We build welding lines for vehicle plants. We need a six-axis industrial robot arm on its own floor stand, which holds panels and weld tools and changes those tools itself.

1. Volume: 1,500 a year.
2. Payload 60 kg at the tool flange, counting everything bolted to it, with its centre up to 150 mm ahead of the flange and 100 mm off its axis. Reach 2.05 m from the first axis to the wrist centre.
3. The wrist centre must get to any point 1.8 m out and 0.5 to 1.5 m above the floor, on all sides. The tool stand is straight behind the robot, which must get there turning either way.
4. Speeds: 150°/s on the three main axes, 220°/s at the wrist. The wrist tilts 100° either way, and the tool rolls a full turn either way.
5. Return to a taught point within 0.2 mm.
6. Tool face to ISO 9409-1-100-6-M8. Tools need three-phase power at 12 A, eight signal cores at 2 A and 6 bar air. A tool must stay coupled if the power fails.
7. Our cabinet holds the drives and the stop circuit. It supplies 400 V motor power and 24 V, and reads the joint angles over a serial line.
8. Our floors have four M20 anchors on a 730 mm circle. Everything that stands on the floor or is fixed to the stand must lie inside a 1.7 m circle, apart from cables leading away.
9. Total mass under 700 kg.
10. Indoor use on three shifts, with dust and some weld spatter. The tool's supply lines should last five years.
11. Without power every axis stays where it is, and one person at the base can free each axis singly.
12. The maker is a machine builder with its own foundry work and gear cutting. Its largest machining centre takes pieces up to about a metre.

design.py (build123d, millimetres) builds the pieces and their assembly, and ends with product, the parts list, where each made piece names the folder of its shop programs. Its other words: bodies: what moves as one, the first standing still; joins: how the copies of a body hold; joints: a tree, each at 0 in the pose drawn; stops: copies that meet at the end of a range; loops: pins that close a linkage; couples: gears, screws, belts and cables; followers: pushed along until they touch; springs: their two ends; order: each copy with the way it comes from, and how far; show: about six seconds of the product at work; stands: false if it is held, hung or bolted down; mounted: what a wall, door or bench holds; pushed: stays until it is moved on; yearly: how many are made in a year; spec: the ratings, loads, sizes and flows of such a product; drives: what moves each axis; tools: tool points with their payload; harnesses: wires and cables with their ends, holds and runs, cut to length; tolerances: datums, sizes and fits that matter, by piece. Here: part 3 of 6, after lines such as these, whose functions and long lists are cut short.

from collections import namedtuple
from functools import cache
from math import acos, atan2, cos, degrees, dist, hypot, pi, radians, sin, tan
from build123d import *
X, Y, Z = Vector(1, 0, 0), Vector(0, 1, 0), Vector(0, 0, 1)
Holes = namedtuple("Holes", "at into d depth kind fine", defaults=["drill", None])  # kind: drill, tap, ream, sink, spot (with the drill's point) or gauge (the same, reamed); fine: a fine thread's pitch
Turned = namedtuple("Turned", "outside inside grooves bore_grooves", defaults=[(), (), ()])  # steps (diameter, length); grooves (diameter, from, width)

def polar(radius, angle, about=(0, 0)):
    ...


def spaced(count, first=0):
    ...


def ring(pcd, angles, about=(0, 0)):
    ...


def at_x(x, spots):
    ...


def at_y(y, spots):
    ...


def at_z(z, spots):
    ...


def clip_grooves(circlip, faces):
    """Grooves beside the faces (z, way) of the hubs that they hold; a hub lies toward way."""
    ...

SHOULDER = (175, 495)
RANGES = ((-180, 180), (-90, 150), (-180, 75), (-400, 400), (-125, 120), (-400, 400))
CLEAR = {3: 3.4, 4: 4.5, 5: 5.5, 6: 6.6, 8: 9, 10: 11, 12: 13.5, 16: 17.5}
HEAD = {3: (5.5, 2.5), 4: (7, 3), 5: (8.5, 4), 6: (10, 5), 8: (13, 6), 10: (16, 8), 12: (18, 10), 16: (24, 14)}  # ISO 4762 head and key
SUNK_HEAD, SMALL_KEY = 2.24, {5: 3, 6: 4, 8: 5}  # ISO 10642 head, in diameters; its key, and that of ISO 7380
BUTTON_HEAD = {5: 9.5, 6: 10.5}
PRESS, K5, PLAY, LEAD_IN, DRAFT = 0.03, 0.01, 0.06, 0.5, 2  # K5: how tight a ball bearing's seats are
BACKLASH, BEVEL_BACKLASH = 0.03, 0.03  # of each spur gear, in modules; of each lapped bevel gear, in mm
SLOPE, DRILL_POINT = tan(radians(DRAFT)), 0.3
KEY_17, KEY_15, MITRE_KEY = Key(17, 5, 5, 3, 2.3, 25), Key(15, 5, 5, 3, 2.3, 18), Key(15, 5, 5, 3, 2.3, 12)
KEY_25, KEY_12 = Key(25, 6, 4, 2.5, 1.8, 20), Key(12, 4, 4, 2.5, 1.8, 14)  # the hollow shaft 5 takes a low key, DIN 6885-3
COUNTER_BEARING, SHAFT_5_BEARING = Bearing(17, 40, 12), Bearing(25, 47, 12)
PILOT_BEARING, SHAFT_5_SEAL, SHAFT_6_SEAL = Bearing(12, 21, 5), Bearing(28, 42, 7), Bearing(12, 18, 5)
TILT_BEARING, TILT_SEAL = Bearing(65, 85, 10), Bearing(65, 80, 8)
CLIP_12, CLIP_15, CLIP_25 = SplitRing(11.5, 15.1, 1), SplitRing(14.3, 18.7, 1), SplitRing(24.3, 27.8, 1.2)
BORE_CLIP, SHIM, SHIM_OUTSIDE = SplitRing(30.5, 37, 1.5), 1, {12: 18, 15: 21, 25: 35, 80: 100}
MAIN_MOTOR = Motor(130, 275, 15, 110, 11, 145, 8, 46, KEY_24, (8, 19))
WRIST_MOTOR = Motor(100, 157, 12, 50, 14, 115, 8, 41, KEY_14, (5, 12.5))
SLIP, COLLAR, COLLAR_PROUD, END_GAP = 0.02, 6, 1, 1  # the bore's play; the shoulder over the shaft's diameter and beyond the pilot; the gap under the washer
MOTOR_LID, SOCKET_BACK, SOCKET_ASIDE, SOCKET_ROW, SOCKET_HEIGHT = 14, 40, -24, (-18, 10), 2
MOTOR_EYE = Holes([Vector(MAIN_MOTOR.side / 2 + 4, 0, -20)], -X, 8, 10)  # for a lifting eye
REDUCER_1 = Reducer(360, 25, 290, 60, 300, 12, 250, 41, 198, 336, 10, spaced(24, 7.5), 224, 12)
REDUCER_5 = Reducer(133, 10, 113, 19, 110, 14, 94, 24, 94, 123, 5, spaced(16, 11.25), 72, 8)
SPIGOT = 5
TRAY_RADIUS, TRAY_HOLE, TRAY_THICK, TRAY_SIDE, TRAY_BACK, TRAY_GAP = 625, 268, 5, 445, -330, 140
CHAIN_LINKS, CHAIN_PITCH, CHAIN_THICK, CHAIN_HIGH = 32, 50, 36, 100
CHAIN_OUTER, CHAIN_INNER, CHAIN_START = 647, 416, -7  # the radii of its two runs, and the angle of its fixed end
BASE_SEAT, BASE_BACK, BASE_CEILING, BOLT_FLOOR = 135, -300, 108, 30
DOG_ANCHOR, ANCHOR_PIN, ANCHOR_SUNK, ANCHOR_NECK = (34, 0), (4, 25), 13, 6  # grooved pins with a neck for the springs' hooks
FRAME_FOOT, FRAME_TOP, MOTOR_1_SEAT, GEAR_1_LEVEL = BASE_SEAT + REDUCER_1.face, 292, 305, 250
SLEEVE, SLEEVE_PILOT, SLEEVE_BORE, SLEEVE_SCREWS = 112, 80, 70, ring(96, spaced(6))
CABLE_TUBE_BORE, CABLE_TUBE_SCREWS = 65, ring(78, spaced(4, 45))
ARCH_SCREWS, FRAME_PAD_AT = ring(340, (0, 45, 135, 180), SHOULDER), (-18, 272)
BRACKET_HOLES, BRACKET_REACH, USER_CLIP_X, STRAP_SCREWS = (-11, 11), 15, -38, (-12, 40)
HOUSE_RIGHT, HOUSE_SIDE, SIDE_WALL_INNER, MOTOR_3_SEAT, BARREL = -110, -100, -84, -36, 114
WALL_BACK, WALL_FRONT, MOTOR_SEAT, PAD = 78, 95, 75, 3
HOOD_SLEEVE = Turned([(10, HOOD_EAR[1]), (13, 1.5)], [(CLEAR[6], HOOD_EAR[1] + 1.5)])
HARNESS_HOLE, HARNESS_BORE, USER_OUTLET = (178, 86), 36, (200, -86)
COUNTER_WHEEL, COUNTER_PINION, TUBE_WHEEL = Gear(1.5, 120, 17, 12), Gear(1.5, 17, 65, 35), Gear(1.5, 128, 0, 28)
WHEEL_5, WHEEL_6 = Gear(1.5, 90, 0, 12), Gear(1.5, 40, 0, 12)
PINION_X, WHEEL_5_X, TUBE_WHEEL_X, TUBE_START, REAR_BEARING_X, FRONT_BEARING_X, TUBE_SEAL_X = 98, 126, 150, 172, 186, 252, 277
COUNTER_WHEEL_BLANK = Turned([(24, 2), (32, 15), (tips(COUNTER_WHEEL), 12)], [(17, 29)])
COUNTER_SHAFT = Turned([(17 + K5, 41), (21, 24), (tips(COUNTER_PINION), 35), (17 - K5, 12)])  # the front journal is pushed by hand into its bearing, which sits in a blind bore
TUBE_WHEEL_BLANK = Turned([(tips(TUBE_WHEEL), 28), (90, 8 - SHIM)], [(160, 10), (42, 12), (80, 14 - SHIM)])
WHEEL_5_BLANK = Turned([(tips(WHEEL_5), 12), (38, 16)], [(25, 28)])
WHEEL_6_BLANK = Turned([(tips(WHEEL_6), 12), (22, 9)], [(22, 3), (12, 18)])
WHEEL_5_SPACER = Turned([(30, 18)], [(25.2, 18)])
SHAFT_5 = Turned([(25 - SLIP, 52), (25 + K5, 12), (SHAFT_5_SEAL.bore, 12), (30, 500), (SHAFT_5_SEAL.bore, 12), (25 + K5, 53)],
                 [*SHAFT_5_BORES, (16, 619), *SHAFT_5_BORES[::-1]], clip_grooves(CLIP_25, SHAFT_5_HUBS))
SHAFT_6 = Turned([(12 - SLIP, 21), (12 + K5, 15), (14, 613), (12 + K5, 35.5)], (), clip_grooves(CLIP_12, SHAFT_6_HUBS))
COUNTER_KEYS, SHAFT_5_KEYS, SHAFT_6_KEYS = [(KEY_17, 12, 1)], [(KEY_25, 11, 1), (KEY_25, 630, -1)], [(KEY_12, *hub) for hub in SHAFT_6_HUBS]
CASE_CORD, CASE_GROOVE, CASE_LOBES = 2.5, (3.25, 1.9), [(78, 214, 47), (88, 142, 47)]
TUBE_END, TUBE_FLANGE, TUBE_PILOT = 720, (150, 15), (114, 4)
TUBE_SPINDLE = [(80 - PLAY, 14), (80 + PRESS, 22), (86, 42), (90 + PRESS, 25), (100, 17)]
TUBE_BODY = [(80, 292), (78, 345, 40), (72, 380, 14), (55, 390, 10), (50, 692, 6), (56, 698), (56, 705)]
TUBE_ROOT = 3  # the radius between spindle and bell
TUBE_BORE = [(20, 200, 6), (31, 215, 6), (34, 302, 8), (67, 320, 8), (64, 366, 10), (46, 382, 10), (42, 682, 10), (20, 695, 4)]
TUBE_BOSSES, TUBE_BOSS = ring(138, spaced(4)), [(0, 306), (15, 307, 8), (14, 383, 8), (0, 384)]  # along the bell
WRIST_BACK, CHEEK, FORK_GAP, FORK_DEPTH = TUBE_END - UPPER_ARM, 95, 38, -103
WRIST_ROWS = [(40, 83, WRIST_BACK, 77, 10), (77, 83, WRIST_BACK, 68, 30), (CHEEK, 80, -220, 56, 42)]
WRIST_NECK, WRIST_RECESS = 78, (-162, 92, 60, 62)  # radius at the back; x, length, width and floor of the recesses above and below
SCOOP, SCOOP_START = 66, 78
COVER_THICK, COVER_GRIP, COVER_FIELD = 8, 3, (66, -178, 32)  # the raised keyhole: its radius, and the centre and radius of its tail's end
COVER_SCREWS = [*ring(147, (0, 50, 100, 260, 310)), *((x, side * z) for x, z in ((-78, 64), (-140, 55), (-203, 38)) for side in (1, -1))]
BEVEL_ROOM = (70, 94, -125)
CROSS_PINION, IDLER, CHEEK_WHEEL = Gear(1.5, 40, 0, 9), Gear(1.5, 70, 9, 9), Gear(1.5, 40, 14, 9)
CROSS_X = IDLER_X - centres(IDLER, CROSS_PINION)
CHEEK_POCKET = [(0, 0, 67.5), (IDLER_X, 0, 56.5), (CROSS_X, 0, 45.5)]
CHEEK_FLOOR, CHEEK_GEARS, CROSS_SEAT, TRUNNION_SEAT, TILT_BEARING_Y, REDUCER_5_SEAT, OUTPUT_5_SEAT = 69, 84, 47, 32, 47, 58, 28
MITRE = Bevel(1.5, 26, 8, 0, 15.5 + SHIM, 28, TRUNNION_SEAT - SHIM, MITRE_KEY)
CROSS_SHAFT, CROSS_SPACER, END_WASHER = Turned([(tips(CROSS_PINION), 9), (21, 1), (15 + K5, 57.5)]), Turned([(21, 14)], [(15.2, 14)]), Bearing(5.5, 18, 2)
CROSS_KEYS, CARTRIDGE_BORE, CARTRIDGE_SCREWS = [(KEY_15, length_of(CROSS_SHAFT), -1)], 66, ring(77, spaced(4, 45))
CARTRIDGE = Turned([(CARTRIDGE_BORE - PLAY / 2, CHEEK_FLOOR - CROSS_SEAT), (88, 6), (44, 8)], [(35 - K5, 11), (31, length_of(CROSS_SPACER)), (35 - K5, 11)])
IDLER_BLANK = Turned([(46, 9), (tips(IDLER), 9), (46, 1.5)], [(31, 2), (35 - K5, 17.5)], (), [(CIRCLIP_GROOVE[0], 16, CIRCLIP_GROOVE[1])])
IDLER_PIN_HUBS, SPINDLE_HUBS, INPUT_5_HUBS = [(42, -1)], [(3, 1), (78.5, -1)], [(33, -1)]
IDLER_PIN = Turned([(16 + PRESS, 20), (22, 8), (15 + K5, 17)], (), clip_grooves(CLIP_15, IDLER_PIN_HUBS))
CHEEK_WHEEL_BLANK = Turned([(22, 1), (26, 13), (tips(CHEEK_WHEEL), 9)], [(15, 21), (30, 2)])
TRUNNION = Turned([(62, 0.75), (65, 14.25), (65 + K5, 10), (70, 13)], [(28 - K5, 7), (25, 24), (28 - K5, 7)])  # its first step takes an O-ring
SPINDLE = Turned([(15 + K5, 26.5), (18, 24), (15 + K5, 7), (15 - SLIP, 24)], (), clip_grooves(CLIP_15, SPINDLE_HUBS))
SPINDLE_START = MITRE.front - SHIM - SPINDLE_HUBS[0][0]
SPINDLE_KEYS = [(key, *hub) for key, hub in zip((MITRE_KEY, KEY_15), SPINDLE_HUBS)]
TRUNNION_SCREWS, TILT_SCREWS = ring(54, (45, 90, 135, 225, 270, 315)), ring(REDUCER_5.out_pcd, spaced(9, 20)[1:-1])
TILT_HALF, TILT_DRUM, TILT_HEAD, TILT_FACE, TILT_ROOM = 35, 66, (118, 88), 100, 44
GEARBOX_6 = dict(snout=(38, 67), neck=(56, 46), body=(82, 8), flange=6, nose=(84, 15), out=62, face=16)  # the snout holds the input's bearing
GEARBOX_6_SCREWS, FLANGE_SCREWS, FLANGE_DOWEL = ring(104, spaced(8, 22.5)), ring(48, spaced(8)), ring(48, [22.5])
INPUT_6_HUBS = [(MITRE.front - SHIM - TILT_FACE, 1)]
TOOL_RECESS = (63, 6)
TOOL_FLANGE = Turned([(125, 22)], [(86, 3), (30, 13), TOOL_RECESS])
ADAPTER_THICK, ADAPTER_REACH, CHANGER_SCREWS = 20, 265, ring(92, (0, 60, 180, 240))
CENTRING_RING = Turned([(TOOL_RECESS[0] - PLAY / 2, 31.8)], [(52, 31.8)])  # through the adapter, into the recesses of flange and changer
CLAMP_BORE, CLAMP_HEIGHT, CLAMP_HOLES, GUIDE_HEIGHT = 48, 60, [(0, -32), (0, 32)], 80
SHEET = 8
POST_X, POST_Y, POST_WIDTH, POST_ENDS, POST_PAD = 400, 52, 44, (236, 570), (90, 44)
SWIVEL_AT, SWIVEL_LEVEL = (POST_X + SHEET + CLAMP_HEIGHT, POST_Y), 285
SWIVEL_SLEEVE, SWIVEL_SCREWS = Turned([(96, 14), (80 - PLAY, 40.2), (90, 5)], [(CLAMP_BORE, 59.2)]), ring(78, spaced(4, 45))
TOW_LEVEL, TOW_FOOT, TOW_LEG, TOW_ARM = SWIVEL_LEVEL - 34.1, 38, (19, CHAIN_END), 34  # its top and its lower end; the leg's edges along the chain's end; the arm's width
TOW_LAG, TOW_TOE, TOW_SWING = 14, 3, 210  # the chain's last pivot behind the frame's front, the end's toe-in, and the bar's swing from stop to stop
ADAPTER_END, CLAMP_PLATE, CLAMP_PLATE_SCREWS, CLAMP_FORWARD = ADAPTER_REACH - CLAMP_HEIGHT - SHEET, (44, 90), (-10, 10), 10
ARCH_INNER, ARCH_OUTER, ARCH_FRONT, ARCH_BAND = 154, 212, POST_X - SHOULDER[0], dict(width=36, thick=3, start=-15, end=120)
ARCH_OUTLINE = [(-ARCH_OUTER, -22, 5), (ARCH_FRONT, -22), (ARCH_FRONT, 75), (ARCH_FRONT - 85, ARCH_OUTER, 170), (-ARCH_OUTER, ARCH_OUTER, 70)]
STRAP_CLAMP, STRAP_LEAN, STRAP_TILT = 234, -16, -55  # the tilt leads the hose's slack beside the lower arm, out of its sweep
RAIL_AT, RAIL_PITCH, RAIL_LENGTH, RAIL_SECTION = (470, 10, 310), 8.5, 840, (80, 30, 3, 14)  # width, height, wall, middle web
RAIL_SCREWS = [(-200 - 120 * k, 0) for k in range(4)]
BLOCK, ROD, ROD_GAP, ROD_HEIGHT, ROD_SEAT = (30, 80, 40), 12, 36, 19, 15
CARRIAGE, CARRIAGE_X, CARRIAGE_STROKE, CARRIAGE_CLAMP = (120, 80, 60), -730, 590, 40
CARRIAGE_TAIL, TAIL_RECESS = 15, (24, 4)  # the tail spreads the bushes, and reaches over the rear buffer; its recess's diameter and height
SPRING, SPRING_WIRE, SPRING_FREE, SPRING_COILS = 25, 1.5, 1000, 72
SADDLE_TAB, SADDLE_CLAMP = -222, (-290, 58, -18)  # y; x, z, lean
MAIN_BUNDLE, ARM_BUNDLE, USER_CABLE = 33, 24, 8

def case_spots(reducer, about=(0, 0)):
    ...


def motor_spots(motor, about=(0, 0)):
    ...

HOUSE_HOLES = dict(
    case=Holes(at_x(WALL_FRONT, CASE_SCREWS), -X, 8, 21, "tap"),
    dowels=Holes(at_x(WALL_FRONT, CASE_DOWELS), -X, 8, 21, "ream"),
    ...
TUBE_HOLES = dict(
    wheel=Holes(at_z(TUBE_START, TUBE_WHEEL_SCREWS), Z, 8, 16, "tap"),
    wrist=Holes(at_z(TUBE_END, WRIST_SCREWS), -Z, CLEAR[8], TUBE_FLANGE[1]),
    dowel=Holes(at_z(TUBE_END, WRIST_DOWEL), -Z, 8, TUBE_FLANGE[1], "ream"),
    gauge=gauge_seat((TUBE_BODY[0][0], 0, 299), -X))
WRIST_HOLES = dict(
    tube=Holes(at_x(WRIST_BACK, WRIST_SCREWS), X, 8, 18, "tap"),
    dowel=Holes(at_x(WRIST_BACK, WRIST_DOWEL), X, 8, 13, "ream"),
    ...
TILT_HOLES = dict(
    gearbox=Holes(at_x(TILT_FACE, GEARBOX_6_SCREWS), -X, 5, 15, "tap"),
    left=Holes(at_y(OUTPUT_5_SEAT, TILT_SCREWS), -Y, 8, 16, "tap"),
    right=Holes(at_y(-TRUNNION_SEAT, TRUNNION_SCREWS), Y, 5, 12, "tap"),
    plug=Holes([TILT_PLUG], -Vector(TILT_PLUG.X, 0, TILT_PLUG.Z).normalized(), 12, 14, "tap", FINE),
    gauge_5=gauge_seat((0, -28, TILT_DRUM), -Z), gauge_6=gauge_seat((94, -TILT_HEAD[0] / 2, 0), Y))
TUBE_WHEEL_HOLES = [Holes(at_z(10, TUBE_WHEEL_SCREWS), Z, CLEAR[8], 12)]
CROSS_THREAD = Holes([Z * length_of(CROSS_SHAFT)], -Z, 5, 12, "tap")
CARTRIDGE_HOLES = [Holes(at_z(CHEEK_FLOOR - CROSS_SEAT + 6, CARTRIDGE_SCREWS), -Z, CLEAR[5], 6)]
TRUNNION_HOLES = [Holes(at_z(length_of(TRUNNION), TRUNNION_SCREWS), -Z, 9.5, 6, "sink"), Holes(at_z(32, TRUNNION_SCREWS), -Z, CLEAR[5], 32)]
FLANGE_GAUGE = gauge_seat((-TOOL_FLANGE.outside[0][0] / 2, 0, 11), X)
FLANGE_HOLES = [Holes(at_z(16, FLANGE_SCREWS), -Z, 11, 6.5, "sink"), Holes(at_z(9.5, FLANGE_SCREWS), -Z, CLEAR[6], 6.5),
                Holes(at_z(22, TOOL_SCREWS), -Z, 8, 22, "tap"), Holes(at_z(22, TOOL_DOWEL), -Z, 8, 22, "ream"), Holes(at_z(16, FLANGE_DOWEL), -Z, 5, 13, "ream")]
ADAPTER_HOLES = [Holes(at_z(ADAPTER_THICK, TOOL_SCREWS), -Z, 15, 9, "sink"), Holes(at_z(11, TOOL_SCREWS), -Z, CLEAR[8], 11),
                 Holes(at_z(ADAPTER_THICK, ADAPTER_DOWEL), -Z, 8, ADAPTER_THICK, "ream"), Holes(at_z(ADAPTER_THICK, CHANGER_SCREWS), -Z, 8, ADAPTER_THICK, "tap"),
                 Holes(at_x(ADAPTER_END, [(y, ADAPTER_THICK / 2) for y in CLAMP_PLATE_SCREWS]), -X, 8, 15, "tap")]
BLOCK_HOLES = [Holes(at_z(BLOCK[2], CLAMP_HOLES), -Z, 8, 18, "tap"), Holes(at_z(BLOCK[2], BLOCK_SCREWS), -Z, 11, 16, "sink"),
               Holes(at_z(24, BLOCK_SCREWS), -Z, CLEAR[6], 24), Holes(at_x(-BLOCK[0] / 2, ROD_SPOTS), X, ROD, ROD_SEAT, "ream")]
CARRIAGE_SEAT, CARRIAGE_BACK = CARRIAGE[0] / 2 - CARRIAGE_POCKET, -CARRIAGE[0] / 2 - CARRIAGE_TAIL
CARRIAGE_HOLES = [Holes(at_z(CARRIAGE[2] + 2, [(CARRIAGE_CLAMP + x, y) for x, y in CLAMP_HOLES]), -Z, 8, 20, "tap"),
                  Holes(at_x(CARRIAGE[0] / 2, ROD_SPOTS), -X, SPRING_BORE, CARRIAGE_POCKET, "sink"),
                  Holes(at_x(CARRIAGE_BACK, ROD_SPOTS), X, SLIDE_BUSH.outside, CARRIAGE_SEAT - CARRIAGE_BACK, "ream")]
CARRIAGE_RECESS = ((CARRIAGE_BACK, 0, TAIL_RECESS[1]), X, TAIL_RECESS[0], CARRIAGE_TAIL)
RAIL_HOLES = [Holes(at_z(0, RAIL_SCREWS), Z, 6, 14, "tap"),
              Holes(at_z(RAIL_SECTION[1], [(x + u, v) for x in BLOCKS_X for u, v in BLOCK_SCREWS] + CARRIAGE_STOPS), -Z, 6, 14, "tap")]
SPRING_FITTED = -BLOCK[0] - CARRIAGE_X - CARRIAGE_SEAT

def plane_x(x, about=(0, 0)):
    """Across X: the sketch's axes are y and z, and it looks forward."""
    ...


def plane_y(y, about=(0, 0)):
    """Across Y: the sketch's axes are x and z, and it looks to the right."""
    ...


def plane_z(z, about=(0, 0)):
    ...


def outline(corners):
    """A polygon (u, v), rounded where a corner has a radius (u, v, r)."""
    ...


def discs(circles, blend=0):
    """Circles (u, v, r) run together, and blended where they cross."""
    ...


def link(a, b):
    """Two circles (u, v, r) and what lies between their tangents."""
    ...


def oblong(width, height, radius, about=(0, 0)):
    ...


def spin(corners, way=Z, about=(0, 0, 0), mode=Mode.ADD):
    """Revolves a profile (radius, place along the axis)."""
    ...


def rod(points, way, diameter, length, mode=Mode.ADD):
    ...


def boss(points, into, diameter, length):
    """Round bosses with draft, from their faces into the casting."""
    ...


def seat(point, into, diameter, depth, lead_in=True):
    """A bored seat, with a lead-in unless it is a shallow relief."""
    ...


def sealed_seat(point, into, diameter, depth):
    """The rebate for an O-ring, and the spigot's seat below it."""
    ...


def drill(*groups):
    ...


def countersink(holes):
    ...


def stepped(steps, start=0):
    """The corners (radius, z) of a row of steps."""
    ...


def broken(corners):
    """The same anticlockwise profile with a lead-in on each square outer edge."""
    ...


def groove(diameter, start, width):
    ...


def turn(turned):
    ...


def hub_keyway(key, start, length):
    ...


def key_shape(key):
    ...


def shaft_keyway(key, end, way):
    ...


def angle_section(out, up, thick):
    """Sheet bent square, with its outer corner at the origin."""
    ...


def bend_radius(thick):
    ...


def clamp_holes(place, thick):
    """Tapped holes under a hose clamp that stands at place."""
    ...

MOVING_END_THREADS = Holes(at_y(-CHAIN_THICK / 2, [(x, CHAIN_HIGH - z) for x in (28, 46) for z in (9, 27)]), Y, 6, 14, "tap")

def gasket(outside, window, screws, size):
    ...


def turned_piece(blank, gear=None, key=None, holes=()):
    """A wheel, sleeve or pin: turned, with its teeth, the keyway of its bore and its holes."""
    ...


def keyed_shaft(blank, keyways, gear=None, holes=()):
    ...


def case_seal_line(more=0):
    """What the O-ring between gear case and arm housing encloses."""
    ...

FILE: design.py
def make_counter_wheel():
    return turned_piece(COUNTER_WHEEL_BLANK, COUNTER_WHEEL, KEY_17)


def make_counter_shaft():
    return keyed_shaft(COUNTER_SHAFT, COUNTER_KEYS, COUNTER_PINION)


def make_tube_wheel():
    return turned_piece(TUBE_WHEEL_BLANK, TUBE_WHEEL, holes=TUBE_WHEEL_HOLES)


def make_wheel_5():
    return turned_piece(WHEEL_5_BLANK, WHEEL_5, KEY_25)


def make_wheel_6():
    return turned_piece(WHEEL_6_BLANK, WHEEL_6, KEY_12)


def make_wheel_spacer():
    return turned_piece(WHEEL_5_SPACER)


def make_shaft_5():
    return keyed_shaft(SHAFT_5, SHAFT_5_KEYS)


def make_shaft_6():
    return keyed_shaft(SHAFT_6, SHAFT_6_KEYS)


# ---- Arm tube and wrist

def tube_profile():
    """Along z: spindle, bell, tube and flange, and back through the bore, which takes a bearing and a seal at either end."""
    bearing, width, seal = SHAFT_5_BEARING.outside - K5, SHAFT_5_BEARING.width, (SHAFT_5_SEAL.outside, SHAFT_5_SEAL.width + 1)
    flange = stepped([TUBE_FLANGE, (TUBE_PILOT[0] - PLAY, TUBE_PILOT[1])], TUBE_END - TUBE_FLANGE[1])
    rear, front = stepped([(bearing, width), seal], TUBE_START), stepped([seal, (bearing, width + TUBE_PILOT[1])], TUBE_END - width - seal[1])
    bore = [*rear, (TUBE_BORE[0][0], rear[-1][1]), (TUBE_BORE[0][0], front[0][1]), *front]
    *spindle, root = stepped(TUBE_SPINDLE, TUBE_START)
    return broken([*spindle, (*root, TUBE_ROOT)] + TUBE_BODY + flange + bore[::-1])


def tube_bosses():
    for spot in TUBE_BOSSES:
        spin(TUBE_BOSS, about=(*spot, 0))


def make_arm_tube():
    with BuildPart() as part:
        spin(tube_profile())
        tube_bosses()
        spin([(0, TUBE_START), (TUBE_BORE[0][0], TUBE_START), *TUBE_BORE, (TUBE_BORE[0][0], TUBE_END), (0, TUBE_END)], mode=Mode.SUBTRACT)
        drill(*TUBE_HOLES.values())
    return part.part


def cheek_shape(radius, back, half, corner):
    """The wrist from the side: round about axis 5, square at the back."""
    with BuildSketch(mode=Mode.PRIVATE) as sketch:
        with BuildLine():
            ThreePointArc((0, -radius), (radius, 0), (0, radius))
            FilletPolyline((0, radius), (back, half), (back, -half), (0, -radius), radius=corner)
        make_face()
    return sketch.sketch.face()


@cache
def wrist_skin():
    rows = [(-y, *rest) for y, *rest in WRIST_ROWS[::-1]] + WRIST_ROWS
    with BuildPart() as part:
        loft([plane_y(y) * cheek_shape(*rest) for y, *rest in rows], ruled=True)
        spin(solid_of([(WRIST_NECK - 1, WRIST_BACK - 1), (WRIST_NECK + 60, WRIST_BACK + 60), (WRIST_NECK + 60, 100)]), X, mode=Mode.INTERSECT)
        x, length, width, floor = WRIST_RECESS
        for side in (-1, 1):
            loft([plane_z(side * (floor + rise)) * oblong(length + rise / 3, width + rise / 3, 10 + rise / 6, (x, 0)) for rise in (0, 24)], ruled=True, mode=Mode.SUBTRACT)
        loft([plane_z(z) * oblong(2 * (abs(z) * SLOPE - FORK_DEPTH), 2 * (FORK_GAP + abs(z) * SLOPE), 12) for z in (-90, 0, 90)], ruled=True, mode=Mode.SUBTRACT)
        for angle in RANGES[4]:
            way = X.rotate(Axis.Y, angle)
            rod([way * SCOOP_START], way, 2 * SCOOP, 120, Mode.SUBTRACT)
    return part.part


@cache
def wrist_room():
    """The room of the two bevel gear sets."""
    with BuildPart() as part:
        extrude(plane_x(BEVEL_ROOM[2]) * oblong(*BEVEL_ROOM[:2], 8), -160)
        fillet(part.faces().sort_by(Axis.X)[-1].edges(), 3)
    return part.part


def cheek_seats(side):
    """From the floor of a cheek's gear pocket inward: reducer 5 on the left, bearing and seal on the right, and a cross shaft's cartridge."""
    left = [(REDUCER_5.body, REDUCER_5_SEAT, FORK_GAP - 1)]
    right = [(TILT_BEARING.outside + K5, CHEEK_FLOOR, TILT_BEARING_Y - 0.5), (TILT_SEAL.outside, TILT_BEARING_Y - 0.5, FORK_GAP - 1)]  # the outer ring floats
    return [*(((0, side * y, 0), Y * -side, diameter, y - end) for diameter, y, end in (left if side > 0 else right)),
            ((CROSS_X, side * CHEEK_FLOOR, 0), Y * -side, CARTRIDGE_BORE, CHEEK_FLOOR - BEVEL_ROOM[0] / 2 + 1)]


WRIST_SEATS = sealed_seat((WRIST_BACK, 0, 0), X, TUBE_PILOT[0], TUBE_PILOT[1] + 1)
REDUCER_5_ROOM = ((0, CHEEK_FLOOR, 0), -Y, 2 * CHEEK_POCKET[0][2], CHEEK_FLOOR - REDUCER_5_SEAT)


def make_wrist_housing():
    with BuildPart() as part:
        add(wrist_skin())
        add(wrist_room(), mode=Mode.SUBTRACT)
        for bore in WRIST_SEATS.values():
            seat(*bore)
        for side in (-1, 1):
            extrude(plane_y(side * CHEEK_FLOOR) * discs(CHEEK_POCKET, 10), 30, Y * side, mode=Mode.SUBTRACT)
            for bore in cheek_seats(side):
                seat(*bore)
        seat(*REDUCER_5_ROOM, lead_in=False)
        drill(*WRIST_HOLES.values())
    return part.part


COVER_HOLES = Holes(at_z(COVER_GRIP, COVER_SCREWS), -Z, CLEAR[5], COVER_GRIP)


def cover_field():
    radius, end, half = COVER_FIELD
    with BuildSketch(mode=Mode.PRIVATE) as sketch:
        Circle(radius)
        add(link((end, 0, half), (0, 0, half)))
        fillet([p for p in sketch.vertices() if -radius < p.X < 0], 40)
    return sketch.sketch.face()


def make_wrist_cover():
    with BuildPart() as part:
        extrude(cheek_shape(*WRIST_ROWS[-1][1:]), COVER_GRIP, Z)
        extrude(cover_field(), COVER_THICK, Z)
        drill(COVER_HOLES)
    return part.part


def make_cover_gasket():
    return gasket(cheek_shape(*WRIST_ROWS[-1][1:]), discs(CHEEK_POCKET, 10), COVER_SCREWS, 5)

def make_cross_shaft():
    return keyed_shaft(CROSS_SHAFT, CROSS_KEYS, CROSS_PINION, [CROSS_THREAD])


def make_cartridge():
    """It holds a cross shaft's two bearings, and goes into the cheek with the bevel wheel on."""
    return turned_piece(CARTRIDGE, holes=CARTRIDGE_HOLES)


def make_cross_spacer():
    return turned_piece(CROSS_SPACER)


def make_idler():
    return turned_piece(IDLER_BLANK, IDLER)


def make_idler_pin():
    return turned_piece(IDLER_PIN)


def make_cheek_wheel():
    """On the input of reducer 5, and on the spindle."""
    return turned_piece(CHEEK_WHEEL_BLANK, CHEEK_WHEEL, KEY_15)


def make_trunnion():
    return turned_piece(TRUNNION, holes=TRUNNION_HOLES)


def make_spindle():
    return keyed_shaft(SPINDLE, SPINDLE_KEYS)


@cache
def tilt_skin():
    lean = 80 * SLOPE
    with BuildPart() as head:
        rod([(TILT_FACE, 0, 0)], -X, TILT_HEAD[0], 20)
        for side in (-1, 1):
            split(bisect_by=Plane((TILT_HEAD[1], 0, 0), z_dir=(1, 0, side * SLOPE)))
    with BuildPart() as part:
        extrude(Plane.XZ * link((0, 0, TILT_DRUM), (75, 0, 42)), TILT_HALF + 1, both=True)
        extrude(plane_x(TILT_FACE) * outline([(TILT_HALF - lean, -80), (TILT_HALF + 1, 0), (TILT_HALF - lean, 80), (lean - TILT_HALF, 80),
                                              (-TILT_HALF - 1, 0), (lean - TILT_HALF, -80)]), -200, mode=Mode.INTERSECT)
        add(head.part)
    return part.part


@cache
def tilt_room():
    """The room of the mitre gears."""
    with BuildPart() as part:
        extrude(Plane.XZ * link((0, 0, TILT_DRUM - 12), (50, 0, 26)), TILT_ROOM / 2 - 1, both=True)
        fillet(part.edges().filter_by(Plane.XZ), 4)
        rod(at_y(4, TILT_SCREWS), Y, 17, TILT_ROOM, Mode.SUBTRACT)
        rod([X * -TILT_ROOM / 2], X, TILT_ROOM, 160)
    return part.part


TILT_SEATS = dict(**sealed_seat((TILT_FACE, 0, 0), -X, GEARBOX_6["body"][0], GEARBOX_6["body"][1] + 0.5),
                  neck=((TILT_FACE - GEARBOX_6["body"][1] - 0.5, 0, 0), -X, GEARBOX_6["neck"][0] + 2, GEARBOX_6["neck"][1] - GEARBOX_6["body"][1] + 0.5),
                  left_face=((0, TILT_HALF + 2, 0), -Y, REDUCER_5.pilot + 6, 3),
                  left=((0, TILT_HALF - 1, 0), -Y, REDUCER_5.pilot, TILT_HALF - 1 - OUTPUT_5_SEAT),
                  right=((0, -TILT_HALF - 2, 0), Y, TILT_BEARING.bore, TILT_HALF + 2 - TRUNNION_SEAT),
                  spindle=((0, -TRUNNION_SEAT, 0), Y, 43, 15))


def make_tilt_housing():
    with BuildPart() as part:
        add(tilt_skin())
        add(tilt_room(), mode=Mode.SUBTRACT)
        for bore in TILT_SEATS.values():
            seat(*bore)
        drill(*TILT_HOLES.values())
    return part.part


def make_tool_flange():
    return turned_piece(TOOL_FLANGE, holes=[*FLANGE_HOLES, FLANGE_GAUGE])


def make_centring_ring():
    return turned_piece(CENTRING_RING)


# ---- Brackets of the hose package, and its retraction unit

def adapter_shape():
    with BuildSketch(mode=Mode.PRIVATE) as sketch:
        add(link((0, 0, 63), (ADAPTER_END, 0, CLAMP_PLATE[0] / 2)))
        split(bisect_by=plane_x(ADAPTER_END), keep=Keep.BOTTOM)
    return sketch.sketch.face()


ADAPTER_BORE = (Z * ADAPTER_THICK, -Z, TOOL_RECESS[0], ADAPTER_THICK)


def make_adapter_plate():
    with BuildPart() as part:
        extrude(adapter_shape(), ADAPTER_THICK, Z)
        seat(*ADAPTER_BORE)
        drill(*ADAPTER_HOLES)
    return part.part


CLAMP_PLATE_THREADS, CLAMP_PLATE_SUNK = clamp_holes(Pos(0, 0, SHEET), SHEET), Holes(at_z(SHEET, [(x, CLAMP_FORWARD) for x in CLAMP_PLATE_SCREWS]), -Z, CLEAR[8], SHEET)


def make_clamp_plate():
    with BuildPart() as part:
        extrude(oblong(*CLAMP_PLATE, 6), SHEET)
        drill(CLAMP_PLATE_THREADS)
        countersink(CLAMP_PLATE_SUNK)
    return part.part


def make_hose_arch():
    """It stands over motor 2 and carries the post; the origin is on axis 2."""
    spots = [(x - SHOULDER[0], z - SHOULDER[1]) for x, z in ARCH_SCREWS]
    with BuildPart() as part:
        with BuildSketch():
            add(outline(ARCH_OUTLINE))
            Circle(ARCH_INNER, mode=Mode.SUBTRACT)
            with Locations(*spots):
                Circle(CLEAR[8] / 2, mode=Mode.SUBTRACT)
        extrude(amount=SHEET)
    return part.part


ARCH_FALL = degrees(atan2(ARCH_OUTLINE[3][1] - ARCH_OUTLINE[2][1], ARCH_OUTLINE[2][0] - ARCH_OUTLINE[3][0]))


def make_arch_band():
    """A rolled strip that is welded along the arch's edge."""
    (front, top, wide), (back, _, tight) = ARCH_OUTLINE[3:]
    end = polar(ARCH_BAND["end"], -ARCH_FALL, (front, top))
    outer, inner = ([(back + inset, ARCH_BAND["start"]), (back + inset, top - inset, tight - inset),
                     (front - inset * tan(radians(ARCH_FALL / 2)), top - inset, wide - inset), polar(inset, -ARCH_FALL - 90, end)] for inset in (0, ARCH_BAND["thick"]))
    with BuildPart() as part:
        extrude(outline(outer + inner[::-1]), ARCH_BAND["width"], -Z)
    return part.part


POST_CLAMP_PLACE = Pos(0, SWIVEL_LEVEL - POST_ENDS[0], SHEET) * Rot(0, 0, 90)
POST_HOLES = clamp_holes(POST_CLAMP_PLACE, SHEET)._replace(d=CLEAR[8], kind="drill")
TOW_PIVOT = polar(CHAIN_INNER, -TOW_LAG)
TOW_PLACE = Pos(*TOW_PIVOT, TOW_LEVEL) * Rot(0, 0, 90 - TOW_LAG + TOW_TOE)
TOW_EYE = TOW_PLACE.inverse() * Pos(*SWIVEL_AT, TOW_LEVEL)
SWIVEL_THREADS = Holes(at_z(0, SWIVEL_SCREWS), Z, 6, 11, "tap")
TOW_HOLES = [Holes([(TOW_EYE * Pos(*spot)).position for spot in SWIVEL_SCREWS], -Z, CLEAR[6], SHEET),
             Holes([at + Z * (TRAY_THICK - TOW_LEVEL) for at in MOVING_END_THREADS.at], -Y, CLEAR[6], SHEET)]


def make_hose_post():
    length = POST_ENDS[1] - POST_ENDS[0]
    with BuildPart() as part:
        extrude(oblong(POST_WIDTH, length, 6, (0, length / 2)), SHEET)
        extrude(oblong(*POST_PAD, 10, (0, SWIVEL_LEVEL - POST_ENDS[0])), SHEET)
        drill(POST_HOLES)
    return part.part


def make_tow_bar():
    """An eye under the swivel, an arm, and a leg that is bent down to the chain; the origin is above the chain's last pivot.

    The eye's two lugs are its stops: they meet the edges of the post."""
    side, bend, eye = -CHAIN_THICK / 2, bend_radius(SHEET) + SHEET + 2, SWIVEL_SLEEVE.outside[0][0] / 2
    (back, front), centre, reach, flank = TOW_LEG, TOW_EYE.position, CLAMP_HEIGHT + SHEET, POST_WIDTH / 2 + 0.5
    with BuildPart() as part:
        with BuildSketch():
            add(outline([(back, side - bend), (front, side - bend), (front + bend, side - bend), (centre.X, centre.Y + TOW_ARM / 2),
                         (centre.X, side - bend - TOW_ARM), (back, side - bend - TOW_ARM, 20)]))
            add(TOW_EYE * discs([(0, 0, eye)]))
            for edge, swing in ((-1, 0), (1, TOW_SWING)):
                add(TOW_EYE * Rot(0, 0, -swing) * outline([(0, edge * flank), (-reach, edge * flank), (-reach, edge * (flank + 12), 5), (0, edge * (eye - 2))]))
            add(TOW_EYE * discs([(0, 0, CLAMP_BORE / 2)]), mode=Mode.SUBTRACT)
        extrude(amount=-SHEET)
        extrude(Plane((back, side, 0), -Y, X) * angle_section(bend, TOW_LEVEL - TOW_FOOT, SHEET), front - back)
        drill(*TOW_HOLES)
    return part.part


STRAP_CLAMP_PLACE = Pos(STRAP_CLAMP, 0, 0) * Rot(180, 0, 90 - STRAP_LEAN)
STRAP_HOLES = [Holes(at_z(0, [(x, 0) for x in (*STRAP_SCREWS, USER_CLIP_X)]), Z, CLEAR[6], SHEET), clamp_holes(STRAP_CLAMP_PLACE, SHEET)]


def make_hose_strap():
    start, end = -60, STRAP_CLAMP + 48
    with BuildPart() as part:
        extrude(oblong(end - start, 40, 6, ((start + end) / 2, 0)), SHEET)
        drill(*STRAP_HOLES)
    return part.part


RAIL_PLACE = Pos(RAIL_AT) * Rot(0, RAIL_PITCH, 0)
SADDLE_CLAMP_PLACE = plane_y(SADDLE_TAB, SADDLE_CLAMP[:2]).location * Rot(0, 0, -SADDLE_CLAMP[2])
SADDLE_HOLES = [Holes(at_z(0, RAIL_SCREWS), -Z, CLEAR[6], SHEET), clamp_holes(SADDLE_CLAMP_PLACE, SHEET)]
SADDLE_SUNK = Holes([(RAIL_PLACE.inverse() * Pos(point - Y * SHEET)).position for point in HOUSE_HOLES["saddle"].at], Y, CLEAR[8], SHEET)  # the lower arm passes these heads


def make_saddle():
    """In the rail's frame: a deck under the rail, a leg down the housing's side, and a tab for the fixed clamp."""
    side, bend = HOUSE_SIDE - SHEET - RAIL_AT[1], 30
    back, front, tab = -610, -400, (SADDLE_CLAMP[0] - 45, SADDLE_CLAMP[0] + 45)
    with BuildPart() as part:
        extrude(outline([(back, side + bend), (front, side + bend), (front, -50, 8), (tab[0], -50, 8), (tab[0], SADDLE_TAB + bend), (tab[1], SADDLE_TAB + bend),
                         (tab[1], -120, 20), (-170, -40, 20), (-170, 45, 10), (back, 45, 10)]), -SHEET)
        extrude(Plane((front, side, 0), Y, -X) * angle_section(bend, bend, SHEET), front - back)
        extrude(plane_y(side) * outline([(front, -bend), (back, -bend), (back, -70, 10), (-560, -236, 14), (-520, -236, 14), (front, -108, 14)]), SHEET, Y)
        extrude(plane_y(side) * outline([(-440, -70, 10), (-525, -70, 10), (-515, -195, 10), (-440, -112, 10)]), SHEET, Y, mode=Mode.SUBTRACT)
        extrude(plane_y(side) * link((-549, -148, 10), (-544, -180, 10)), SHEET, Y, mode=Mode.SUBTRACT)
        extrude(Plane((tab[0], SADDLE_TAB, -SHEET), Y, X) * angle_section(bend, 112, SHEET), tab[1] - tab[0])
        drill(*SADDLE_HOLES)
        countersink(SADDLE_SUNK)
    return part.part


def make_rail():
    """An extrusion with two hollows; its screws go into the web between them."""
    width, height, wall, web = RAIL_SECTION
    hollow = (width - web) / 2 - wall
    with BuildPart() as part:
        with BuildSketch(plane_x(0, (0, height / 2))):
            RectangleRounded(width, height, 1)
            with GridLocations(hollow + web, 0, 2, 1):
                RectangleRounded(hollow, height - 2 * wall, 3, mode=Mode.SUBTRACT)
        extrude(amount=-RAIL_LENGTH)
        drill(*RAIL_HOLES)
    return part.part


def make_rail_block():
    with BuildPart() as part:
        Box(*BLOCK, align=(Align.CENTER, Align.CENTER, Align.MIN))
        drill(*BLOCK_HOLES)
    return part.part


def make_carriage():
    with BuildPart() as part:
        with Locations((CARRIAGE_BACK, 0, 2)):
            Box(CARRIAGE[0] + CARRIAGE_TAIL, *CARRIAGE[1:], align=(Align.MIN, Align.CENTER, Align.MIN))
        seat(*CARRIAGE_RECESS, lead_in=False)
        drill(*CARRIAGE_HOLES)
    return part.part


def sleeve(bore, outside, length):
    with BuildPart() as part:
        Cylinder(outside / 2, length, align=(Align.CENTER, Align.CENTER, Align.MIN))
        Hole(bore / 2)
    return part.part


def make_return_spring():
    return sleeve(SPRING - 2 * SPRING_WIRE, SPRING, SPRING_FITTED)


# ---- Bought parts

@cache
def make_screw(size, length):
    """ISO 4762."""
    head, key = HEAD[size]
    return socketed([(0, -length), (0.42 * size, -length), (size / 2, 0.08 * size - length), (size / 2, 0), (head / 2, 0),
                     (head / 2, 0.9 * size), (head / 2 - 0.1 * size, size), (0, size)], key, 0.55 * size)


def socketed(corners, key, depth):
    """A screw or plug with a hexagon socket in its top."""
    with BuildPart() as part:
        spin(corners)
        with BuildSketch(plane_z(corners[-1][1])):
            RegularPolygon(key / 2, 6, major_radius=False)
        extrude(amount=-depth, mode=Mode.SUBTRACT)
    return part.part


def shank(size, length):
    return [(0, -length), (0.4 * size, -length), (size / 2, 0.1 * size - length)]


@cache
def make_sunk_screw(size, length):
    """ISO 10642."""
    rim = SUNK_HEAD * size / 2
    return socketed([*shank(size, length), (size / 2, size / 2 - rim), (rim, 0), (0, 0)], SMALL_KEY[size], 0.38 * size)


@cache
def make_button_screw(size, length):
    """ISO 7380."""
    rim, top = BUTTON_HEAD[size] / 2, 0.55 * size
    return socketed([*shank(size, length), (size / 2, 0), (rim, 0), (rim, 0.55 * top, 0.35 * size), (0.42 * size, top), (0, top)], SMALL_KEY[size], 0.38 * size)


def make_set_screw(size, length):
    """ISO 4026."""
    return socketed([*shank(size, length), (size / 2, 0), (0, 0)], size / 2, 0.58 * size)


def make_shoulder_screw(shoulder, thread, head, key):
    """ISO 7379; the shoulder's seat is at z = 0."""
    return socketed(broken(solid_of(stepped([thread, (shoulder[0] - PLAY, shoulder[1]), head], -thread[1]))), key, 0.75 * key)


def make_anchor_pin():
    """DIN 1469."""
    return turned_piece(Turned([ANCHOR_PIN], (), [(ANCHOR_PIN[0] - 1.2, ANCHOR_SUNK + ANCHOR_NECK - 1.1, 2.2)]))


def make_oil_plug():
    """DIN 908, M12 x 1.5; its sealing ring lies in the collar."""
    return socketed(broken([(0, -12), (6, -12), (6, 0), (8.5, 0), (8.5, 3), (0, 3)]), 6, 7)


def make_taper_plug():
    """DIN 906, M12 x 1.5."""
    return socketed(broken([(0, -10), (6, -10), (6, 0), (0, 0)]), 6, 5)


def make_lock_nut():
    """ISO 7040, M6."""
    with BuildPart() as part:
        with BuildSketch():
            RegularPolygon(5, 6, major_radius=False)
        extrude(amount=5.2)
        rod([Vector()], Z, 9, 7)
        Hole(3)
    return part.part


def make_shim(bore):
    return sleeve(bore + 0.1, SHIM_OUTSIDE[bore], SHIM)


@cache
def make_ring(bore, outside, width):
    return turned_piece(Turned([(outside, width)], [(bore, width)] if bore else ()))


def race(bearing):
    return bearing.bore + 0.45 * (bearing.outside - bearing.bore)


@cache
def make_inner_ring(bearing):
    third = bearing.width / 3
    with BuildPart() as part:
        spin(broken([(bearing.bore / 2, bearing.width), (bearing.bore / 2, 0), (race(bearing) / 2, 0), (race(bearing) / 2, bearing.width)]))
        spin([(race(bearing) / 2 - 0.5, third), (race(bearing) / 2 + 1, third), (race(bearing) / 2 + 1, 2 * third), (race(bearing) / 2 - 0.5, 2 * third)])
    return part.part


@cache
def make_outer_ring(bearing):
    third, gap, relief = bearing.width / 3, PLAY / 2, (bearing.bore + 0.72 * (bearing.outside - bearing.bore), 0.4)
    with BuildPart() as part:
        turn(Turned([(bearing.outside, bearing.width)], [relief, (race(bearing) + PLAY, bearing.width - 2 * relief[1]), relief]))
        rod([(0, 0, third - gap)], Z, race(bearing) + 2 + PLAY, third + PLAY, Mode.SUBTRACT)
    return part.part


@cache
def make_lip_seal(seal):
    """As fitted; the air side is at z = 0."""
    lip, rim = seal.bore / 2, seal.outside / 2
    wall = min(2, (rim - lip) / 4)
    with BuildPart() as part:
        spin([(lip + wall / 2, 0), (rim, 0), (rim, seal.width), (rim - wall, seal.width), (rim - wall, wall), (lip + 1.5 * wall, wall),
              (lip + 1.5 * wall, seal.width - 1), (lip, seal.width - 1), (lip, seal.width - 2)])
    return part.part


@cache
def make_o_ring(bore, cord):
    with BuildPart() as part:
        Torus((bore + cord) / 2, cord / 2)
    return part.part


def make_case_o_ring():
    """As it lies in its groove."""
    path = case_seal_line().outer_wire()
    with BuildPart() as part:
        with BuildSketch(Plane(path @ 0, z_dir=path % 0)):
            Circle(CASE_CORD / 2)
        sweep(path=path)
    return part.part


@cache
def make_split_ring(size):
    """A circlip or a slotted spring pin, as fitted."""
    with BuildPart() as part:
        add(sleeve(*size))
        Box(size.outside, size.bore / 5, 3 * size.thick, align=(Align.MIN, Align.CENTER, Align.CENTER), mode=Mode.SUBTRACT)
    return part.part


@cache
def make_key(key):
    with BuildPart() as part:
        extrude(key_shape(key), key.high, Z)
    return part.part


def motor_section(motor, more=0):
    """A square whose corners are cut away for the screws."""
    half = motor.side / 2 + more
    flat = (motor.pcd / 2 - motor.screw - 1) * 2 ** 0.5 - motor.side / 2 + more
    return outline([(*polar(hypot(half, flat), turn + side * degrees(atan2(flat, half))), 6) for turn in spaced(4) for side in (-1, 1)])


def motor_stations(motor):
    """Where the stator, the brake and the resolver end, behind the flange."""
    return -round(0.58 * motor.length), -round(0.76 * motor.length), MOTOR_LID + 4 - motor.length


def motor_sockets(motor):
    """Mouths of the power and the resolver socket, and the way that they look."""
    if motor is WRIST_MOTOR:
        return at_z(-motor.length - SOCKET_HEIGHT, [(SOCKET_ASIDE, -across) for across in SOCKET_ROW[::-1]]), -Z
    return at_x(motor.side / 2 + SOCKET_HEIGHT, [(across, SOCKET_BACK - motor.length) for across in SOCKET_ROW]), X


def o_ring_level(motor):
    return motor.pilot_length * 0.55


@cache
def make_motor_stator(motor):
    """The case with its winding; the flange's face is at z = 0 and the shaft points up."""
    sockets, out = motor_sockets(motor)
    with BuildPart() as part:
        extrude(motor_section(motor), MOTOR_LID - motor.length)
        with PolarLocations(motor.side / 2, 3, 90, 270):
            with Locations((0, 0, -0.45 * motor.length)):
                Box(4, 0.3 * motor.side, 0.55 * motor.length, mode=Mode.SUBTRACT)
        if out == X:  # flutes behind the flange screws, and two small holes in each free side
            rod(at_z(0, motor_spots(motor)), -Z, 3.5 * motor.screw, motor.length, Mode.SUBTRACT)
            for side in (Y, -X, -Y):
                rod([side * motor.side / 2 + side.cross(Z) * share * motor.side - Z * 0.8 * motor.length for share in (-0.14, 0.14)], -side, 5, 5, Mode.SUBTRACT)
        extrude(oblong(motor.side, motor.side, motor.screw + 4), -motor.flange)
        if motor is MAIN_MOTOR:
            boss(MOTOR_EYE.at, -X, 24, 10)
            drill(MOTOR_EYE)
        turn(Turned([(motor.pilot - PLAY, motor.pilot_length)], (), [(motor.pilot - 2.5, o_ring_level(motor) - 1, 2)]))
        Hole((motor.key.shaft + COLLAR + PLAY) / 2)
        rod([(0, 0, -motor.flange - 6)], -Z, 0.5 * motor.side + 1, motor.length, Mode.SUBTRACT)
        rod([(0, 0, motor_stations(motor)[0])], -Z, 0.75 * motor.side, motor.length, Mode.SUBTRACT)
        drill(Holes(at_z(0, motor_spots(motor)), -Z, CLEAR[motor.screw], motor.flange))
        if out == X:
            rod(sockets, -out, 22, SOCKET_HEIGHT + 6)
    return part.part


def motor_collar(motor):
    return motor.pilot_length + COLLAR_PROUD


def end_thread(motor):
    return Holes([Z * motor.shaft], -Z, *motor.thread, "tap")


@cache
def make_motor_rotor(motor):
    stator, _, resolver = motor_stations(motor)
    front, journal, collar = -motor.flange - 6 - PLAY, motor.key.shaft + COLLAR, motor_collar(motor)
    with BuildPart() as part:
        spin(broken(solid_of(stepped([(motor.key.shaft + 1, stator + PLAY - resolver), (0.5 * motor.side, front - stator - PLAY),
                                      (journal, collar - front), (motor.key.shaft + K5, motor.shaft - collar)], resolver))))
        shaft_keyway(motor.key, motor.shaft, -1)
        drill(end_thread(motor))
    return part.part


@cache
def make_motor_brake(motor):
    stator, brake, _ = motor_stations(motor)
    with BuildPart() as part:
        rod([(0, 0, brake)], Z, 0.75 * motor.side, stator - brake)
        Hole(motor.key.shaft / 2 + 0.6, motor.length)
    return part.part


@cache
def make_motor_resolver(motor):
    _, brake, resolver = motor_stations(motor)
    with BuildPart() as part:
        rod([(0, 0, resolver)], Z, 52, brake - resolver)
        Hole(motor.key.shaft / 2 + 0.8, motor.length)
    return part.part


@cache
def make_motor_lid(motor):
    sockets, out = motor_sockets(motor)
    with BuildPart() as part:
        extrude(plane_z(-motor.length) * motor_section(motor, 1), MOTOR_LID)
        fillet(part.faces().sort_by(Axis.Z)[0].edges(), 4)
        rod([(0, 0, 4 - motor.length)], Z, 0.75 * motor.side, MOTOR_LID, Mode.SUBTRACT)
        with Locations(*(Pos(spot) * Rot(180, 0, 0) for spot in at_z(-motor.length, ring(0.82 * motor.side, spaced(4, 45))))):
            add(make_screw(4, 3))
        if out != X:
            rod(sockets, -out, 22, SOCKET_HEIGHT + 1)
    return part.part


def carrier_steps(reducer, more=0):
    """The carrier runs in the case on two angular-contact bearings, with the cycloid discs between them."""
    shoulder = 15
    return stepped([(reducer.out + more, shoulder - more / 2), (reducer.out + 10 + more, reducer.body_length + reducer.flange_t - shoulder + more),
                    (reducer.out + more, reducer.face - reducer.flange_t - more / 2)], -reducer.body_length)


def input_steps(reducer, more=0):
    if reducer is REDUCER_1:
        return stepped([(SLEEVE + 10 + more, 20 + more), (SLEEVE + more, GEAR_1_LEVEL - BASE_SEAT - more / 2)], -20 - more / 2)
    hub, start = reducer.out / 4, -reducer.body_length - 14
    return stepped([(hub + more, 50 - more / 2), (hub + 10 + more, 16 + more)], start)


def solid_of(corners):
    return [(0, corners[0][1]), *corners, (0, corners[-1][1])]


def make_reducer_case(reducer):
    """The flange's seat is at z = 0, and the output looks up."""
    with BuildPart() as part:
        spin(broken(solid_of(stepped([(reducer.body - PLAY, reducer.body_length), (reducer.flange, reducer.flange_t), (reducer.nose, reducer.nose_length)], -reducer.body_length))))
        spin(solid_of(carrier_steps(reducer, PLAY)), mode=Mode.SUBTRACT)
        spin([(reducer.body / 2 - 2.5, -12), (reducer.body, -12), (reducer.body, -8), (reducer.body / 2 - 2.5, -8)], mode=Mode.SUBTRACT)
        drill(Holes(at_z(0, case_spots(reducer)), Z, CLEAR[reducer.screw], reducer.flange_t))
    return part.part


def make_reducer_output(reducer):
    with BuildPart() as part:
        spin(broken(solid_of(carrier_steps(reducer) + stepped([(reducer.pilot - PLAY, SPIGOT)], reducer.face))))
        spin(solid_of(input_steps(reducer, PLAY)), mode=Mode.SUBTRACT)
        if reducer is REDUCER_1:
            Hole(CABLE_TUBE_BORE / 2)
            drill(Holes(at_z(reducer.face, ring(reducer.out_pcd, spaced(12, 15))), -Z, CLEAR[12], reducer.face + reducer.body_length))
        drill(output_threads(reducer))
    return part.part


def output_threads(reducer):
    if reducer is REDUCER_1:
        return Holes(at_z(-reducer.body_length, CABLE_TUBE_SCREWS), Z, 5, 10, "tap")
    return Holes(at_z(reducer.face, ring(reducer.out_pcd, spaced(16))), -Z, reducer.out_screw, 29, "tap")


SLEEVE_THREADS = Holes(at_z(GEAR_1_LEVEL - BASE_SEAT, SLEEVE_SCREWS), -Z, 6, 13, "tap")


def make_reducer_sleeve():
    """The hollow input of reducer 1."""
    with BuildPart() as part:
        spin(broken(solid_of(input_steps(REDUCER_1) + stepped([(SLEEVE_PILOT - PLAY, 8)], GEAR_1_LEVEL - BASE_SEAT))))
        Hole(SLEEVE_BORE / 2)
        drill(SLEEVE_THREADS)
    return part.part


def make_reducer_input(reducer, key):
    corners = input_steps(reducer)
    with BuildPart() as part:
        spin(broken(solid_of(corners)))
        seat((0, 0, corners[0][1]), Z, key.shaft + PLAY / 2, 46)
        hub_keyway(key, corners[0][1], 46)
    return part.part


OUTPUT_5_HOLES = [Holes(at_z(REDUCER_5.face, TILT_SCREWS), -Z, 14, 8, "sink"), Holes(at_z(REDUCER_5.face - 8, TILT_SCREWS), -Z, CLEAR[8], REDUCER_5_SEAT)]
OUTPUT_5_GROOVE = (REDUCER_5.pilot - 2.5, OUTPUT_5_SEAT - REDUCER_5_SEAT + 2, 2)


def input_5_steps(more=0):
    return stepped([(26 + more, 14 + more), (20 + more, 8 - more / 2), (KEY_15.shaft - K5, 24)], -10 - more / 2)


def make_reducer_5_output():
    """Its far end carries the tilt housing, on screws that pass through it."""
    start = OUTPUT_5_SEAT - REDUCER_5_SEAT
    with BuildPart() as part:
        spin(broken(solid_of(stepped([(REDUCER_5.pilot - PLAY / 2, -REDUCER_5.body_length - start)], start) + carrier_steps(REDUCER_5))))
        groove(*OUTPUT_5_GROOVE)
        spin(solid_of(input_5_steps(PLAY)), mode=Mode.SUBTRACT)
        seat(Z * REDUCER_5.face, -Z, 30, 13)
        drill(*OUTPUT_5_HOLES)
    return part.part


def make_reducer_5_input():
    with BuildPart() as part:
        spin(broken(solid_of(input_5_steps())))
        groove(*clip_grooves(CLIP_15, INPUT_5_HUBS)[0])
        shaft_keyway(KEY_15, *INPUT_5_HUBS[0])
    return part.part


@cache
def bevel_crown(module, teeth):
    """Straight teeth of 20 degrees on a cone of 45, run on past both ends; they are involutes on the back cone, and the first is on +X."""
    radius = module * teeth / 2
    cone, at_pitch = radius / cos(pi / 4), radians(20)
    root, tip = cone - 1.25 * module, cone + module

    def flank(reach, side):
        roll = acos(min(cone * cos(at_pitch) / reach, 1))
        half = (pi * module / 2 - BEVEL_BACKLASH) / (2 * cone) - tan(roll) + roll + tan(at_pitch) - at_pitch
        return Vector(*polar(radius * tan(pi / 4 + atan2(reach - cone, cone)), side * degrees(half) / cos(pi / 4)), radius)

    sections = []
    for share in (0.55, 1.15):
        with BuildLine(mode=Mode.PRIVATE) as tooth:
            for side in (-1, 1):
                ThreePointArc(*(flank(reach, side) * share for reach in (root, cone, tip)))
            Line(flank(tip, -1) * share, flank(tip, 1) * share)
            Line(flank(root, 1) * share, flank(root, -1).rotate(Axis.Z, 360 / teeth) * share)
        sections.append(Wire([Rot(0, 0, angle) * edge for angle in spaced(teeth) for edge in tooth.edges()]))
    return Solid.make_loft(sections, ruled=True)


@cache
def make_bevel(bevel):
    """The apex is at the origin."""
    heel, beyond = bevel.module * bevel.teeth / 2, 2 * bevel.module
    toe = heel - bevel.face * cos(pi / 4)
    front = [(bevel.recess / 2, bevel.front), (bevel.recess / 2, 2 * toe - bevel.recess / 2)] if bevel.recess else [(2 * toe - bevel.front, bevel.front)]
    with BuildPart() as part:
        spin(solid_of([*front, (toe + beyond, toe - beyond), (heel + beyond, heel - beyond), (heel - beyond, heel + beyond), (heel - beyond, bevel.back)]))
        add(bevel_crown(bevel.module, bevel.teeth), mode=Mode.INTERSECT)
        spin([(bevel.recess / 2, heel), (bevel.hub / 2, heel), (bevel.hub / 2, bevel.back), (0, bevel.back),
              *([(0, bevel.front), front[0]] if bevel.recess else [])])
        seat((0, 0, bevel.back), -Z, bevel.key.shaft, bevel.back)
        hub_keyway(bevel.key, 0, bevel.back)
    return part.part


GEARBOX_6_THREADS = Holes(at_z(GEARBOX_6["face"], FLANGE_SCREWS), -Z, 6, 12, "tap")


def gearbox_6_parts(more=0):
    """Profiles of the input shaft and of the output; the flange's seat is at z = 0."""
    shaft = stepped([(KEY_15.shaft - K5, MITRE.back + SHIM - SPINDLE_START), (20 + more, 38 - more / 2), (24 + more, 25 + more)], SPINDLE_START - TILT_FACE)
    out = stepped([(GEARBOX_6["out"] + 8 + more, 12 + more), (GEARBOX_6["out"] + more, 8 - more / 2), (30 - PLAY, 5)], -4 - more / 2)
    return solid_of(shaft), solid_of(out)


def make_gearbox_6_case():
    snout, neck, body, nose = (GEARBOX_6[name] for name in ("snout", "neck", "body", "nose"))
    with BuildPart() as part:
        spin(broken(solid_of(stepped([(snout[0], snout[1] - neck[1]), (neck[0], neck[1] - body[1]), (body[0] - PLAY, body[1]), (TILT_HEAD[0], GEARBOX_6["flange"]),
                                      (nose[0], nose[1] - GEARBOX_6["flange"])], -snout[1]))))
        for room in gearbox_6_parts(PLAY):
            spin(room, mode=Mode.SUBTRACT)
        Hole(6)
        drill(Holes(at_z(0, GEARBOX_6_SCREWS), Z, CLEAR[5], GEARBOX_6["flange"]))
    return part.part


def make_gearbox_6_input():
    with BuildPart() as part:
        spin(broken(gearbox_6_parts()[0]))
        groove(*clip_grooves(CLIP_15, INPUT_6_HUBS)[0])
        shaft_keyway(MITRE_KEY, *INPUT_6_HUBS[0])
    return part.part


def make_gearbox_6_output():
    with BuildPart() as part:
        spin(broken(gearbox_6_parts()[1]))
        drill(GEARBOX_6_THREADS, Holes(at_z(GEARBOX_6["face"], FLANGE_DOWEL), -Z, 5 + SLIP, 9))
    return part.part


CLAMP_FOOT, HOLDER_THREADS = 12, Holes(at_z(0, CLAMP_HOLES), Z, 8, 14, "tap")

@cache
def make_hose_holder(height=CLAMP_HEIGHT, bore=CLAMP_BORE, width=40, flare=2, tilt=0, threaded=False):
    """A hinged ring on a foot, with the hose along X; the wider one is flared, and lets the hose slide."""
    middle = Pos(0, 0, height) * Rot(0, tilt, 0)
    with BuildPart() as hoop:
        spin([(bore / 2, -width / 2, flare), (height - 8, -width / 2, 7), (height - 8, width / 2, 7), (bore / 2, width / 2, flare)], X)
        with Locations((0, height - 8), (0, 8 - height)):
            Box(24, 16, 26)
    with BuildPart() as part:
        extrude(oblong(min(width, 40), 88, 6), height / 2)
        with Locations(middle):
            Cylinder(bore / 2 + 3, 2 * height, rotation=(0, 90, 0), mode=Mode.SUBTRACT)
            add(hoop.part)
        if threaded:
            drill(HOLDER_THREADS)
        else:
            drill(Holes(at_z(0, CLAMP_HOLES), Z, CLEAR[8], CLAMP_FOOT), Holes(at_z(CLAMP_FOOT, CLAMP_HOLES), Z, 15, 2 * height))
    return part.part


def make_swivel_sleeve():
    return turned_piece(SWIVEL_SLEEVE, holes=[SWIVEL_THREADS])


def clip_centre(bundle):
    """Where the bundle lies from the screw of its clip; it runs along X."""
    return 0, bundle / 2 + 10, bundle / 2 + 2


@cache
def make_clip(bundle):
    with BuildPart() as part:
        with BuildSketch(Plane.YZ):
            with Locations(clip_centre(bundle)[1:]):
                Circle(bundle / 2 + 2)
                Circle(bundle / 2, mode=Mode.SUBTRACT)
            with Locations((-7, 0)):
                Rectangle(bundle / 2 + 16, 2, align=Align.MIN)
        extrude(amount=7.5, both=True)
        drill(Holes([Vector()], Z, CLEAR[6], 2))
    return part.part


def make_grommet():
    return turned_piece(Turned([(HARNESS_BORE, WALL_FRONT - WALL_BACK), (HARNESS_BORE + 6, 4)], [(ARM_BUNDLE, WALL_FRONT - WALL_BACK + 4)]))


def make_hood_sleeve():
    return turned_piece(HOOD_SLEEVE)
